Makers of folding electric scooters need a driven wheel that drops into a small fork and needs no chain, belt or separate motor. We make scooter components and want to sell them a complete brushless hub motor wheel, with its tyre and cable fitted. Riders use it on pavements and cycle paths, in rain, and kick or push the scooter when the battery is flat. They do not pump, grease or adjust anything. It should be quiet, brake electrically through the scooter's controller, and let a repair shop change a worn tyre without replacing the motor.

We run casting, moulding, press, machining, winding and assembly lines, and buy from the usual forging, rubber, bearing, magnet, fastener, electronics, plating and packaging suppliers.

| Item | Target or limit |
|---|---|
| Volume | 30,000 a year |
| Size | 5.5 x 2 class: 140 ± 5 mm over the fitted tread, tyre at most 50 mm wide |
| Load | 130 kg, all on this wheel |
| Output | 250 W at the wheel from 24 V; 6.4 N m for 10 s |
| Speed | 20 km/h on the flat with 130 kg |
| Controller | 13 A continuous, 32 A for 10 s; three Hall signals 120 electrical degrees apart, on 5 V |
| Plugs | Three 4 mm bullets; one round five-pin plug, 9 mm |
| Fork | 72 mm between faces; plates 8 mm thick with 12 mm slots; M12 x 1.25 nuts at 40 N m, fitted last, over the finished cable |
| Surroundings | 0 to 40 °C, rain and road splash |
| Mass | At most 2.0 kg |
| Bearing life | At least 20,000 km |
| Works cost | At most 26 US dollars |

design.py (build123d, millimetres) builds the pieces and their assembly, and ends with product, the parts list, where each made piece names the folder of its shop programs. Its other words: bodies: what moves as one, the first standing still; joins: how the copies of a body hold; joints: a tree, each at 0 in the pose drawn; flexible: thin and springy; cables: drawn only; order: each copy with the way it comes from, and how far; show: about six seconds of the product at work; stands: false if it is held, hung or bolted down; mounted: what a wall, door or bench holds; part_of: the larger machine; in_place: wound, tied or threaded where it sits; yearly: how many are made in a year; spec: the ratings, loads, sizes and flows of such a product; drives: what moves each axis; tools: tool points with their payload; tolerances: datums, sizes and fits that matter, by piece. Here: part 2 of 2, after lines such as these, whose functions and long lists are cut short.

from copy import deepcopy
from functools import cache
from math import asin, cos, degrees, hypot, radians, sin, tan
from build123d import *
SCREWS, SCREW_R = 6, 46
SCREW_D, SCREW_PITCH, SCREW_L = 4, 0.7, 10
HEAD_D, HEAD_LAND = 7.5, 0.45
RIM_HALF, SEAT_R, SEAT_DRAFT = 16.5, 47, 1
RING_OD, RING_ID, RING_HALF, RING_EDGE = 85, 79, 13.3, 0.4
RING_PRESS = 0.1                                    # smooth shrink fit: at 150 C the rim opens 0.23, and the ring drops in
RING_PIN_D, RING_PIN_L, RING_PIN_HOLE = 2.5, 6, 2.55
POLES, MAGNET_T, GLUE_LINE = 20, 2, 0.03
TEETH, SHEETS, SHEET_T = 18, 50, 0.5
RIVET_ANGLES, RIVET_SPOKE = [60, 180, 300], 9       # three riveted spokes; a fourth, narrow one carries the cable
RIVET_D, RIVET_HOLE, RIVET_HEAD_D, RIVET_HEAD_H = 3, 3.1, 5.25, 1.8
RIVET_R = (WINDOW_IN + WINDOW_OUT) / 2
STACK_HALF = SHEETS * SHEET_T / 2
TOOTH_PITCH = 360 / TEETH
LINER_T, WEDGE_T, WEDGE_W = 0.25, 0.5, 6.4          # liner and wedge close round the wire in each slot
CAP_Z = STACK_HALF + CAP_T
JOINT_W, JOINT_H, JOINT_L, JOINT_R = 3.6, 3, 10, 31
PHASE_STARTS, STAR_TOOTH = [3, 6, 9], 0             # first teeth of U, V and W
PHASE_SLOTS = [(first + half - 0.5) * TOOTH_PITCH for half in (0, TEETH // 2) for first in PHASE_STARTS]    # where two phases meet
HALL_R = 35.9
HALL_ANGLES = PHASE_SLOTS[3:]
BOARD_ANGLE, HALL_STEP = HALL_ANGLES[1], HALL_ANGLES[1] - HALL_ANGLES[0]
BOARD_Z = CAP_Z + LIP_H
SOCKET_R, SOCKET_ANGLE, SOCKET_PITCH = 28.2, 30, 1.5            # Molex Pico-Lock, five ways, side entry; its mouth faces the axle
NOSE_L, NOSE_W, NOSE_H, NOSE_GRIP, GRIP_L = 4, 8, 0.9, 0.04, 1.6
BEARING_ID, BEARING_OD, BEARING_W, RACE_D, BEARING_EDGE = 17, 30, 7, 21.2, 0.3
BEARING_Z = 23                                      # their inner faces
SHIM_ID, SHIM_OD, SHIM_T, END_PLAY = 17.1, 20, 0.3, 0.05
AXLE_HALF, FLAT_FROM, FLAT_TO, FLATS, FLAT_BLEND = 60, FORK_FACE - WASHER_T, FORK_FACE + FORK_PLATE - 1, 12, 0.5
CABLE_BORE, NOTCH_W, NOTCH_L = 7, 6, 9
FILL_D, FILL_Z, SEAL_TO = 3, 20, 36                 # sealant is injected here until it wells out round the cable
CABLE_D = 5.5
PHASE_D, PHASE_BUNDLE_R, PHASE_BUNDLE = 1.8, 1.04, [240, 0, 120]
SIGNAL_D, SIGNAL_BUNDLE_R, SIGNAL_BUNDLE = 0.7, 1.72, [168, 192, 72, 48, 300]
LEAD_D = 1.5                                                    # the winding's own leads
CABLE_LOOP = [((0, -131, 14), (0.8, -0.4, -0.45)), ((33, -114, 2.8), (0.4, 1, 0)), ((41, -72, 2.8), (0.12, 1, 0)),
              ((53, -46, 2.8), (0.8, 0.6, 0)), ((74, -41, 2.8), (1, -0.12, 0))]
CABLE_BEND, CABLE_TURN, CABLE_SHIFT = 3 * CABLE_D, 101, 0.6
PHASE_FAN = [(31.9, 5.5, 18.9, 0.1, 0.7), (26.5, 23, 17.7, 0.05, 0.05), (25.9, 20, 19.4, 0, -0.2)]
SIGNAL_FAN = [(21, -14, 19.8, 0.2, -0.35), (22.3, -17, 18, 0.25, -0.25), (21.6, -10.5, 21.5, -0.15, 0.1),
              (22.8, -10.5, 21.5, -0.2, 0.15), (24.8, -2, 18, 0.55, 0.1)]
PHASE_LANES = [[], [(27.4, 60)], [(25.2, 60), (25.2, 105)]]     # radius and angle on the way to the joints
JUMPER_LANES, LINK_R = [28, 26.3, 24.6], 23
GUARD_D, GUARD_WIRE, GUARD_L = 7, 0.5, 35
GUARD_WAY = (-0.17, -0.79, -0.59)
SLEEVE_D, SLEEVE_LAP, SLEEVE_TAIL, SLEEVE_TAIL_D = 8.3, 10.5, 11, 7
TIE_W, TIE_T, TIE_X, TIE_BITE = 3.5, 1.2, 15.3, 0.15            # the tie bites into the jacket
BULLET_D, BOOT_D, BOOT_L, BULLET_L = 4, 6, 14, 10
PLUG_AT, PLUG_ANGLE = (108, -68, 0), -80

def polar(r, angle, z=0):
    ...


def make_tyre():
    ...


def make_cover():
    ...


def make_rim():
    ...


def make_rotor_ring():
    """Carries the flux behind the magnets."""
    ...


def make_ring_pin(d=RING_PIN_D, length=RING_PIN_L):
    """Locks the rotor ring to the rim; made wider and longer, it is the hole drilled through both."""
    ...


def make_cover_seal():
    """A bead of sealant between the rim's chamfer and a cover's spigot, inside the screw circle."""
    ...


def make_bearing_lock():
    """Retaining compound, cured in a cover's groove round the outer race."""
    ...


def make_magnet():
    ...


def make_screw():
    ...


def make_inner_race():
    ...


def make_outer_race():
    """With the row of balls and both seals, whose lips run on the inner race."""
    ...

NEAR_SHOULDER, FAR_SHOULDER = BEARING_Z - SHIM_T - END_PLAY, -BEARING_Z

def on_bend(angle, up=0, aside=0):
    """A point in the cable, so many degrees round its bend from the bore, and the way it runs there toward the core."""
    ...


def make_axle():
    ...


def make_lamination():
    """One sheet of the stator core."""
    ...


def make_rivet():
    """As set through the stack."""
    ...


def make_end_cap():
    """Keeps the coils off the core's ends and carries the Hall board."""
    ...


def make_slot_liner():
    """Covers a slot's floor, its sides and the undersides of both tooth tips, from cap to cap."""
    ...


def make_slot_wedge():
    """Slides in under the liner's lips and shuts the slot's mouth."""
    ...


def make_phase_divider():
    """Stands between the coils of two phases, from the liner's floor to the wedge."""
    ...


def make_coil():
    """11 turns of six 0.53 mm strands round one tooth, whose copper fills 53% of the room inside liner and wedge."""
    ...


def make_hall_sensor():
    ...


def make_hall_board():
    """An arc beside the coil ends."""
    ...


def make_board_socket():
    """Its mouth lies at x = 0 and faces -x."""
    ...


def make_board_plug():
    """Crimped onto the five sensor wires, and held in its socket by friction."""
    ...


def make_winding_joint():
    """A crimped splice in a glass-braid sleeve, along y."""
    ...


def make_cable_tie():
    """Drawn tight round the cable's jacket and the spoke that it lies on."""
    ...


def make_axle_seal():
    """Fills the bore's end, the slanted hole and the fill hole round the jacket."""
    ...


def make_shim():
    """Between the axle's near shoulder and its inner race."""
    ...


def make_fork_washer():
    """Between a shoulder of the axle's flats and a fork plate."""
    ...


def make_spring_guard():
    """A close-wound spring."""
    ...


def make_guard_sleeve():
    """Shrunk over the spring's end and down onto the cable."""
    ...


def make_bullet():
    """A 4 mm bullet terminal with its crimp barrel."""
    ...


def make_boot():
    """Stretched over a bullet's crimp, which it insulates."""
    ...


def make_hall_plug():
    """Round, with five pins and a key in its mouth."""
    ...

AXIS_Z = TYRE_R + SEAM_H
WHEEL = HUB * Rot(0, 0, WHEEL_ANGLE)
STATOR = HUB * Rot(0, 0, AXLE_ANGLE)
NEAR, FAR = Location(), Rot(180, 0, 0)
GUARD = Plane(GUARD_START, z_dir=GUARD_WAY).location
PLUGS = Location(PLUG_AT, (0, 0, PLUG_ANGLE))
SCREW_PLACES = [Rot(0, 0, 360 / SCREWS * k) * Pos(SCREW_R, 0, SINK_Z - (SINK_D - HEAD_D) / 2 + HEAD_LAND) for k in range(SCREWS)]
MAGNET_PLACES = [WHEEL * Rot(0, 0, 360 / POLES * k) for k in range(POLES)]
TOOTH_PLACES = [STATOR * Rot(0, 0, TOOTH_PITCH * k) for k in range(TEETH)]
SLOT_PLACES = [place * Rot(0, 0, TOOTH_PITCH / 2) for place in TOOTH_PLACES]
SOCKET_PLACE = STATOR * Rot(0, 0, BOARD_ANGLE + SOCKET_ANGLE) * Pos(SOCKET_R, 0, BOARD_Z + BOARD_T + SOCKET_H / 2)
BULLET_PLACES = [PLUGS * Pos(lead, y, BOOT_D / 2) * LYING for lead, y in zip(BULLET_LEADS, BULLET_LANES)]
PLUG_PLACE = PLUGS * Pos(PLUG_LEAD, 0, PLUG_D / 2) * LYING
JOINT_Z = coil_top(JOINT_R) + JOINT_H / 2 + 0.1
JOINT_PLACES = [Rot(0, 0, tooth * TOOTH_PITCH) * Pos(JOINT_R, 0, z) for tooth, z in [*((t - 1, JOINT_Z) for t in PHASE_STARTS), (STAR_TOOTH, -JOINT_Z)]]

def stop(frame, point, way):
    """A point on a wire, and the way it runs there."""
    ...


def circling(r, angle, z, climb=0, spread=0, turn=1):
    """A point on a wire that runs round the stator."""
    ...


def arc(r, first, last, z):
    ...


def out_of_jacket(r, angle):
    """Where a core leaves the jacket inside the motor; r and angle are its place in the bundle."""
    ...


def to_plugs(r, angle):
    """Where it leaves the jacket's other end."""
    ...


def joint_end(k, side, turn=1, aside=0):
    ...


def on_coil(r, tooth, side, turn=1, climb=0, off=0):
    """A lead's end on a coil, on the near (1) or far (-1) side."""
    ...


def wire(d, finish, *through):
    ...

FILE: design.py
def wiring():
    floor, along = Location(), (1, 0, 0)
    # The cable turns sharply out of the axle's notch into its spring guard. Its eight cores are drawn only where they leave the jacket
    bend = [stop(STATOR, point, -way) for point, way in (on_bend(CABLE_TURN * k / 4) for k in range(4, -1, -1))]
    wires = [wire(CABLE_D, "black rubber", *bend, stop(STATOR, (-CABLE_SHIFT, 0, SEAL_TO), (0, 0, 1)), stop(STATOR, (0, 0, AXLE_HALF - NOTCH_L - 4), (0, 0, 1)),
                  stop(STATOR, (1.7, -0.15, AXLE_HALF - 3.5), (0.42, -0.03, 1)), stop(GUARD, (0, 0, 0), (0, 0, 1)), stop(GUARD, (0, 0, GUARD_L + SLEEVE_TAIL), (0, 0, 1)),
                  *[stop(floor, at, way) for at, way in CABLE_LOOP], stop(PLUGS, (0, 0, CABLE_D / 2), along))]
    # Phases: stator joint to bullet terminal
    for k, (colour, angle, fan) in enumerate(zip(("yellow", "green", "blue"), PHASE_BUNDLE, PHASE_FAN)):
        run = [circling(r, at, JOINT_Z) for r, at in PHASE_LANES[k]]
        wires.append(wire(PHASE_D, colour + " plastic", out_of_jacket(PHASE_BUNDLE_R, angle), circling(*fan), *run, joint_end(k, -1)))
        wires.append(wire(PHASE_D, colour + " plastic", to_plugs(PHASE_BUNDLE_R, angle), stop(BULLET_PLACES[k], (0, 0, 0), (0, 0, 1)),
                          stop(BULLET_PLACES[k], (0, 0, BOOT_L / 2), (0, 0, 1))))
    # Sensors: board plug to round plug
    for k, (colour, angle, fan) in enumerate(zip(("black", "yellow", "green", "blue", "red"), SIGNAL_BUNDLE, SIGNAL_FAN)):
        wires.append(wire(SIGNAL_D, colour + " plastic", out_of_jacket(SIGNAL_BUNDLE_R, angle), circling(*fan, turn=-1),
                          stop(SOCKET_PLACE, (-GRIP_L, (k - 2) * SOCKET_PITCH, 0), along)))
        wires.append(wire(SIGNAL_D, colour + " plastic", to_plugs(SIGNAL_BUNDLE_R, angle), stop(PLUG_PLACE, polar(SIGNAL_BUNDLE_R, 180 - angle), (0, 0, 1))))
    # The winding's own leads: joint to first coil, coil to coil, across to the opposite three, and on to the star point
    for k, first in enumerate(PHASE_STARTS):
        second, lane = first + TEETH // 2, JUMPER_LANES[k]
        wires.append(wire(LEAD_D, "copper", joint_end(k, 1), on_coil(JOINT_R, first, 1, 1, -0.2)))
        for tooth in (first, first + 1, second, second + 1):
            wires.append(wire(LEAD_D, "copper", on_coil(LINK_R, tooth, -1, 1, 0.4, 3), on_coil(LINK_R, tooth + 1, -1, 1, -0.4, -3)))
        wires.append(wire(LEAD_D, "copper", on_coil(lane, first + 2, -1, 1, 0.2), *arc(lane, (first + 3) * TOOTH_PITCH, (second - 1) * TOOTH_PITCH, -JOINT_Z),
                          on_coil(lane, second, -1, 1, -0.2)))
    u_end, v_end, w_end = [first + TEETH // 2 + 2 - TEETH for first in PHASE_STARTS]
    wires.append(wire(LEAD_D, "copper", on_coil(JOINT_R, u_end, -1, 1, 0.2), *arc(JOINT_R + 1, (u_end + 1) * TOOTH_PITCH, (STAR_TOOTH - 1) * TOOTH_PITCH, -JOINT_Z), joint_end(3, -1, 1, 0.7)))
    wires.append(wire(LEAD_D, "copper", on_coil(JOINT_R - 0.7, v_end, -1, 1, 0.2, -3), joint_end(3, -1, 1, -0.7)))
    wires.append(wire(LEAD_D, "copper", on_coil(JOINT_R, w_end, -1, -1, 0.2), joint_end(3, 1, -1)))
    return wires


if __name__ == "__main__":
    cover, screw, magnet, cap = make_cover(), make_screw(), make_magnet(), make_end_cap()
    lamination, rivet, coil, bead, lock = make_lamination(), make_rivet(), make_coil(), make_cover_seal(), make_bearing_lock()
    liner, wedge, divider = make_slot_liner(), make_slot_wedge(), make_phase_divider()
    sensor, joint, bullet, boot = make_hall_sensor(), make_winding_joint(), make_bullet(), make_boot()
    inner, outer, washer = make_inner_race(), make_outer_race(), make_fork_washer()
    assembly = Compound(children=[
        STATOR * make_axle(),  # Axle-1
        *[STATOR * Pos(0, 0, k * SHEET_T - STACK_HALF) * lamination for k in range(SHEETS)],  # Lamination
        *[STATOR * Pos(polar(RIVET_R, angle, STACK_HALF)) * rivet for angle in RIVET_ANGLES],  # Core rivet
        *[STATOR * side * Pos(0, 0, STACK_HALF) * cap for side in (NEAR, FAR)],  # End cap
        *[place * liner for place in SLOT_PLACES],  # Slot liner
        *[place * wedge for place in SLOT_PLACES],  # Slot wedge
        *[STATOR * Rot(0, 0, angle) * divider for angle in PHASE_SLOTS],  # Phase divider
        *[place * coil for place in TOOTH_PLACES],  # Stator coil
        *[STATOR * place * joint for place in JOINT_PLACES],  # Winding joint
        STATOR * Rot(0, 0, BOARD_ANGLE) * Pos(0, 0, BOARD_Z) * make_hall_board(),  # Hall board-1
        *[STATOR * Rot(0, 0, angle) * Pos(HALL_R, 0, STACK_HALF) * sensor for angle in HALL_ANGLES],  # Hall sensor
        SOCKET_PLACE * make_board_socket(),  # Board socket-1
        SOCKET_PLACE * make_board_plug(),  # Board plug-1
        STATOR * Pos(TIE_X, 0, 0) * make_cable_tie(),  # Cable tie-1
        STATOR * make_axle_seal(),  # Axle seal-1
        STATOR * Pos(0, 0, NEAR_SHOULDER) * make_shim(),  # Shim-1
        *[STATOR * side * Pos(0, 0, FLAT_FROM) * washer for side in (NEAR, FAR)],  # Fork washer
        *[STATOR * side * Pos(0, 0, BEARING_Z) * inner for side in (NEAR, FAR)],  # Bearing inner ring
        *[WHEEL * side * Pos(0, 0, BEARING_Z) * outer for side in (NEAR, FAR)],  # Bearing outer ring
        *[WHEEL * side * lock for side in (NEAR, FAR)],  # Bearing lock
        WHEEL * make_rim(),  # Rim-1
        WHEEL * make_rotor_ring(),  # Rotor ring-1
        WHEEL * make_ring_pin(),  # Ring pin-1
        *[place * magnet for place in MAGNET_PLACES[::2]],  # North magnet
        *[place * magnet for place in MAGNET_PLACES[1::2]],  # South magnet
        WHEEL * make_tyre(),  # Tyre-1
        *[WHEEL * side * cover for side in (NEAR, FAR)],  # Cover
        *[WHEEL * side * Pos(0, 0, RIM_HALF) * bead for side in (NEAR, FAR)],  # Cover seal
        *[WHEEL * side * place * screw for side in (NEAR, FAR) for place in SCREW_PLACES],  # Cover screw
        GUARD * make_spring_guard(),  # Spring guard-1
        GUARD * Pos(0, 0, GUARD_L) * make_guard_sleeve(),  # Guard sleeve-1
        *[place * bullet for place in BULLET_PLACES],  # Bullet terminal
        *[place * boot for place in BULLET_PLACES],  # Terminal boot
        PLUG_PLACE * make_hall_plug(),  # Hall plug-1
    ])


def copies(name, count):
    return [f"{name}-{k + 1}" for k in range(count)]


def put(names, way, travel):
    return {"put": names if isinstance(names, list) else [names], "from": way, "travel": travel}


SHEET_NAMES, COILS = copies("Lamination", SHEETS), copies("Stator coil", TEETH)
RIVETS, DIVIDERS = copies("Core rivet", len(RIVET_ANGLES)), copies("Phase divider", len(PHASE_SLOTS))
LINERS, WEDGES = copies("Slot liner", TEETH), copies("Slot wedge", TEETH)
MAGNETS = [name for pair in zip(copies("North magnet", POLES // 2), copies("South magnet", POLES // 2)) for name in pair]
SENSORS, COVER_SCREWS = copies("Hall sensor", len(HALL_ANGLES)), copies("Cover screw", 2 * SCREWS)
BULLETS, BOOTS = copies("Bullet terminal", 3), copies("Terminal boot", 3)
CABLE_SIDE, FAR_SIDE = [0, -1, 0], [0, 1, 0]
SOCKET_SIDE = stop(SOCKET_PLACE, (0, 0, 0), (-1, 0, 0))[2]
PIN_SIDE = stop(WHEEL, (0, 0, 0), (-1, 0, 0))[2]
SEALS, LOCKS, COVERS, RACES = (copies(name, 2) for name in ("Cover seal", "Bearing lock", "Cover", "Bearing outer ring"))
BEARING = "sealed ball bearing 6903-2RS C3, 17 x 30 x 7"
MAGNET = f"NdFeB N40SH arc magnet R{RING_ID / 2:g} x {MAGNET_T} x {2 * STACK_HALF:g}, width +0/-0.05"

product = {
    "name": "5.5 x 2 brushless hub motor wheel, 24 V 250 W",
    "yearly": 30000,
    "part_of": "folding electric scooter",
    "stands": False,
    "mounted": ["Axle-1"],
    "pieces": {
        "Tyre": {"folder": "tyre", "material": "rubber NR", "finish": "black rubber"},
        "Cover": {"folder": "cover", "material": "aluminium A380", "finish": "#26282e paint"},
        "Rim": {"folder": "rim", "material": "aluminium A380", "finish": "aluminium"},
        "Rotor ring": {"folder": "rotor_ring", "material": "mild steel S235", "finish": "zinc steel"},
        # The axle's bar is bought quenched and tempered, with a yield of 750 MPa: a nut at 40 N m puts 425 MPa on its hollow neck
        "Axle": {"folder": "axle", "material": "alloy steel 42CrMo4", "finish": "blackened steel"},
        "Lamination": {"folder": "lamination", "material": "electrical steel M400-50A", "finish": "steel"},
        "End cap": {"folder": "end_cap", "material": "PA6-GF30", "finish": "#e8e2d0 plastic"},
        "Slot wedge": {"folder": "slot_wedge", "material": "PET", "finish": "white plastic"},
        "Phase divider": {"folder": "phase_divider", "material": "PET", "finish": "white plastic"},
        "Hall board": {"folder": "hall_board", "material": "FR4", "finish": "green plastic"},
        "Spring guard": {"folder": "spring_guard", "material": "spring steel", "finish": "blackened steel"},
        "Fork washer": {"folder": "fork_washer", "material": "spring steel", "finish": "blackened steel"},
        # Only paper, wire and varnish are bought: the maker's inserter cuts and folds each liner into its slot, and the core is wound and dipped
        "Slot liner": {"bought": f"DMD slot insulation paper {LINER_T} x {2 * CAP_Z:g}, class F, off the roll", "material": "PET", "finish": "white plastic", "grams": 0.25},
        "Stator coil": {"bought": "enamelled copper winding wire 0.53 mm, class H, 6 strands x 11 turns, with impregnating varnish", "material": "copper",
                        "finish": "copper", "grams": 9.4},
        "Core rivet": {"bought": f"RIVET {RIVET_D}x{2 * STACK_HALF:g}", "finish": "zinc steel"},
        "Ring pin": {"bought": f"steel parallel pin {RING_PIN_D} x {RING_PIN_L}", "material": "steel", "finish": "steel", "grams": 0.2},
        "North magnet": {"bought": MAGNET + ", north inside", "material": "steel", "finish": "nickel", "grams": 4.4},
        "South magnet": {"bought": MAGNET + ", south inside", "material": "steel", "finish": "nickel", "grams": 4.4},
        "Hall sensor": {"bought": "SS41F bipolar Hall sensor, TO-92 flat, 5 V", "material": "bakelite", "finish": "black plastic", "grams": 0.1},
        "Winding joint": {"bought": "crimp splice terminal 35 A in silicone glass-braid sleeve", "material": "silicone", "finish": "#efe6c8 plastic", "grams": 0.5},
        "Board socket": {"bought": "Molex Pico-Lock socket 504050-0591, 5 ways, rated 105 C or more", "material": "PA6", "finish": "#e8e2d0 plastic", "grams": 0.3},
        "Board plug": {"bought": "Molex Pico-Lock plug 504051-0501, keyed, with crimp contacts, rated 105 C or more", "material": "PA6", "finish": "white plastic", "grams": 0.2},
        "Cable tie": {"bought": "cable tie 3.5 x 140, heat-stabilised, 180 N", "material": "PA6", "finish": "white plastic", "grams": 0.5, "flexible": True},
        "Axle seal": {"bought": "RTV silicone sealant, neutral cure", "material": "silicone", "finish": "grey rubber", "grams": 0.6},
        "Cover seal": {"bought": "RTV silicone sealant, neutral cure", "material": "silicone", "finish": "grey rubber", "grams": 0.1},
        "Bearing lock": {"bought": "retaining compound, anaerobic methacrylate resin, medium strength, to 150 C", "material": "resin", "finish": "green plastic", "grams": 0.04},
        "Shim": {"bought": f"shim ring {BEARING_ID} x {SHIM_OD} x {SHIM_T}", "material": "spring steel", "finish": "steel", "grams": 0.2},
        "Bearing inner ring": {"bought": BEARING, "material": "bearing steel 100Cr6", "finish": "steel", "grams": 6},
        "Bearing outer ring": {"bought": BEARING, "material": "bearing steel 100Cr6", "finish": "steel", "grams": 12},
        "Cover screw": {"bought": "DIN 965 countersunk cross-recess screw M4x10, A2, with thread-locking patch", "material": "stainless steel 304", "finish": "stainless steel", "grams": 1.1,
                        "threads": [{"male": True, "d": SCREW_D, "pitch": SCREW_PITCH, "from": [0, 0, -HEAD_LAND - (HEAD_D - SCREW_D) / 2], "to": [0, 0, -SCREW_L]}]},
        "Guard sleeve": {"bought": "heat-shrink tube 9/3 x 22, adhesive-lined", "material": "rubber", "finish": "black rubber", "grams": 0.4},
        "Bullet terminal": {"bought": "4 mm bullet terminal plug, 35 A, tinned", "material": "brass C260", "finish": "nickel", "grams": 0.9},
        "Terminal boot": {"bought": "insulating boot for 4 mm bullet terminals", "material": "TPE", "finish": "#3fc85a plastic", "grams": 0.3},
        "Hall plug": {"bought": "5-pin round signal plug 9 mm, keyed, push-fit, splash-proof", "material": "PA6", "finish": "black plastic", "grams": 3},
    },
    # The shrink fit carries the drive's torque, and the ring's pin does so when heat loosens the fit; the ring's bore sets the air gap and the magnets' circle
    "tolerances": {
        "Rim": {"features": [{"at": [RING_OD / 2, 0, 0], "size": "JS7"}]},
        "Rotor ring": {"features": [{"at": [(RING_OD + RING_PRESS) / 2, 0, 0], "size": [-0.005, 0.03]},       # over the zinc
                                    {"at": [RING_ID / 2, 0, 0], "size": "JS8"}]},
    },
    "bodies": {
        "stator": ["Axle-1"],
        "wheel": ["Tyre-1", "Rim-1", "Rotor ring-1", "Ring pin-1", *COVERS, *RACES, *LOCKS, *MAGNETS, *COVER_SCREWS, *SEALS],
    },
    "joins": [
        *[[sheet, "Axle-1", "press"] for sheet in SHEET_NAMES],
        # The winding's varnish fixes the slot paper
        *[[liner, COILS[k], "glue"] for k, liner in enumerate(LINERS)],
        *[[wedge, liner, "glue"] for wedge, liner in zip(WEDGES, LINERS)],
        *[[divider, COILS[int(angle // TOOTH_PITCH)], "glue"] for divider, angle in zip(DIVIDERS, PHASE_SLOTS)],
        *[[coil, cap, "tie"] for coil in COILS for cap in copies("End cap", 2)],      # wound round both caps
        *[[joint, COILS[tooth], "glue"] for joint, tooth in zip(copies("Winding joint", 4), [t - 1 for t in PHASE_STARTS] + [STAR_TOOTH])],
        ["Hall board-1", "End cap-1", "glue"],
        *[[part, "Hall board-1", "solder"] for part in [*SENSORS, "Board socket-1"]],
        ["Board plug-1", "Board socket-1", "press"],
        *[[sensor, SHEET_NAMES[-2], "glue"] for sensor in SENSORS],
        ["Cable tie-1", SHEET_NAMES[0], "tie"],
        ["Axle seal-1", "Axle-1", "glue"],
        *[[washer, "Axle-1", "glue"] for washer in copies("Fork washer", 2)],      # a dab of silicone, until the nuts clamp them
        ["Guard sleeve-1", "Spring guard-1", "glue"],
        *[[boot, bullet, "press"] for boot, bullet in zip(BOOTS, BULLETS)],
        ["Rotor ring-1", "Rim-1", "press"],       # shrunk together
        ["Ring pin-1", "Rim-1", "glue"],
        *[[seal, face, "glue"] for seal, cover in zip(SEALS, COVERS) for face in ("Rim-1", cover)],      # it cures onto both, and is laid anew when a cover has been off
        *[[magnet, "Rotor ring-1", "glue"] for magnet in MAGNETS],
        *[[race, cover, "press"] for race, cover in zip(RACES, COVERS)],
        *[[lock, face, "glue"] for lock, race, cover in zip(LOCKS, RACES, COVERS) for face in (race, cover)],
    ],
    "joints": [{"name": "spin", "type": "hinge", "on": "stator", "moves": "wheel", "at": [0, 0, AXIS_Z], "axis": CABLE_SIDE}],
    # 66 turns a phase give 0.208 N m an ampere: 2.7 N m at 13 A, which is 250 W at 885 rpm (23 km/h) on 24 V, and 6.4 N m at 32 A.
    # Rolling and wind ask 2.4 N m with 130 kg at 20 km/h. The peak, which warms the copper 2 K a second, climbs 5% with 130 kg and 10% with 75 kg.
    "drives": [{"joint": "spin", "by": ["Stator coil-1", "Rotor ring-1"], "rated": 2.7, "peak": 6.4, "speed": 885 * 6, "brake": False}],
    "tools": [{"on": "Axle-1", "at": [0, 0, AXIS_Z], "payload_kg": 130}],       # the rider's weight passes from fork to axle, bearings and tyre; the drive only rolls it
    # Phase rail: 24 V from the scooter's controller, 13 A rated and 32 A peak, by three bullet terminals and 1.25 mm2 wires
    #   (yellow U, green V, blue W) to the joints of the star winding.
    # Sensor rail: 5 V, 25 mA from the controller, by the round plug (red +5 V, black 0 V) and the board plug to J1 of the Hall board;
    #   the three sensors answer on yellow (U), green (V) and blue (W).
    # There is no brake, fan or stop button on the wheel: the controller brakes electrically, allows the peak current for 10 s
    #   and cuts the phases at a stall; the fuse is the battery's.
    "cables": wiring(),
    "order": [
        {"group": "core", "steps": [
            {"put": SHEET_NAMES[:1]},
            *[put(sheet, CABLE_SIDE, 5) for sheet in SHEET_NAMES[1:]],
            put(RIVETS, CABLE_SIDE, 35),
            put("End cap-1", CABLE_SIDE, 15),
            put("End cap-2", FAR_SIDE, 15),
            put(LINERS, CABLE_SIDE, 35),
            *[{"put": [coil], "in_place": "wound"} for coil in COILS],
            put(DIVIDERS, CABLE_SIDE, 35),
            put(WEDGES, CABLE_SIDE, 35),
            put("Winding joint-4", FAR_SIDE, 10)]},
        {"group": "sensors", "steps": [{"put": ["Hall board-1"]}, put("Board socket-1", CABLE_SIDE, 10), put(SENSORS, FAR_SIDE, 10)]},
        {"group": "far cover", "steps": [{"put": ["Cover-2"]}, {"put": LOCKS[1:], "in_place": "poured"},
                                         put(["Bearing outer ring-2", "Bearing inner ring-2"], CABLE_SIDE, 20)]},
        {"group": "near cover", "steps": [{"put": ["Cover-1"]}, {"put": LOCKS[:1], "in_place": "poured"},
                                          put(["Bearing outer ring-1", "Bearing inner ring-1"], FAR_SIDE, 20)]},
        {"group": "rotor", "steps": [
            {"put": ["Rim-1"]},
            put("Rotor ring-1", CABLE_SIDE, 35),
            put("Ring pin-1", PIN_SIDE, 12),
            *[put(magnet, CABLE_SIDE, 35) for magnet in MAGNETS],
            {"put": SEALS[1:], "in_place": "poured"},
            put("@far cover", FAR_SIDE, 20),
            put(COVER_SCREWS[SCREWS:], FAR_SIDE, 25),
            put("Tyre-1", CABLE_SIDE, 45)]},        # warm and soaped, down to the far cover's flange
        {"put": ["Axle-1"]},
        put("@core", FAR_SIDE, 85),
        put("@sensors", CABLE_SIDE, 55),
        # The cable's outer end, still without terminals, is fed from inside through the slanted hole
        put("Board plug-1", SOCKET_SIDE, NOSE_L + 1),
        put(copies("Winding joint", 3), CABLE_SIDE, 50),
        {"put": ["Cable tie-1"], "in_place": "tied"},
        {"put": ["Axle seal-1"], "in_place": "poured"},
        put("@rotor", FAR_SIDE, 85),
        put("Shim-1", CABLE_SIDE, 45),
        {"put": SEALS[:1], "in_place": "poured"},
        put("@near cover", CABLE_SIDE, 50),
        put(COVER_SCREWS[:SCREWS], CABLE_SIDE, 45),
        put("Fork washer-1", CABLE_SIDE, 30),
        put("Fork washer-2", FAR_SIDE, 30),
        put("Spring guard-1", list(GUARD_WAY), 30),
        put("Guard sleeve-1", list(GUARD_WAY), 30),
        put([*BULLETS, "Hall plug-1"], [0, 0, 1], 30),
        put(BOOTS, list(polar(-1, PLUG_ANGLE)), BOOT_L),
    ],
    "show": [
        {"move": {"spin": 180}, "seconds": 1.5},
        {"move": {"spin": 1260}, "seconds": 3, "steady": True},
        {"move": {"spin": 1080}, "seconds": 1.5},
    ],
    "spec": {
        "grams": 1800, "volts": 24, "watts": 250, "mates": [["Axle-1", "M12x1.25"]],
        "loads": [{"on": "Tyre-1", "newtons": 1275, "way": [0, 0, 1], "at": [0, 0, 0]}, {"joint": "spin", "newton_metres": 6.4}],
    },
}
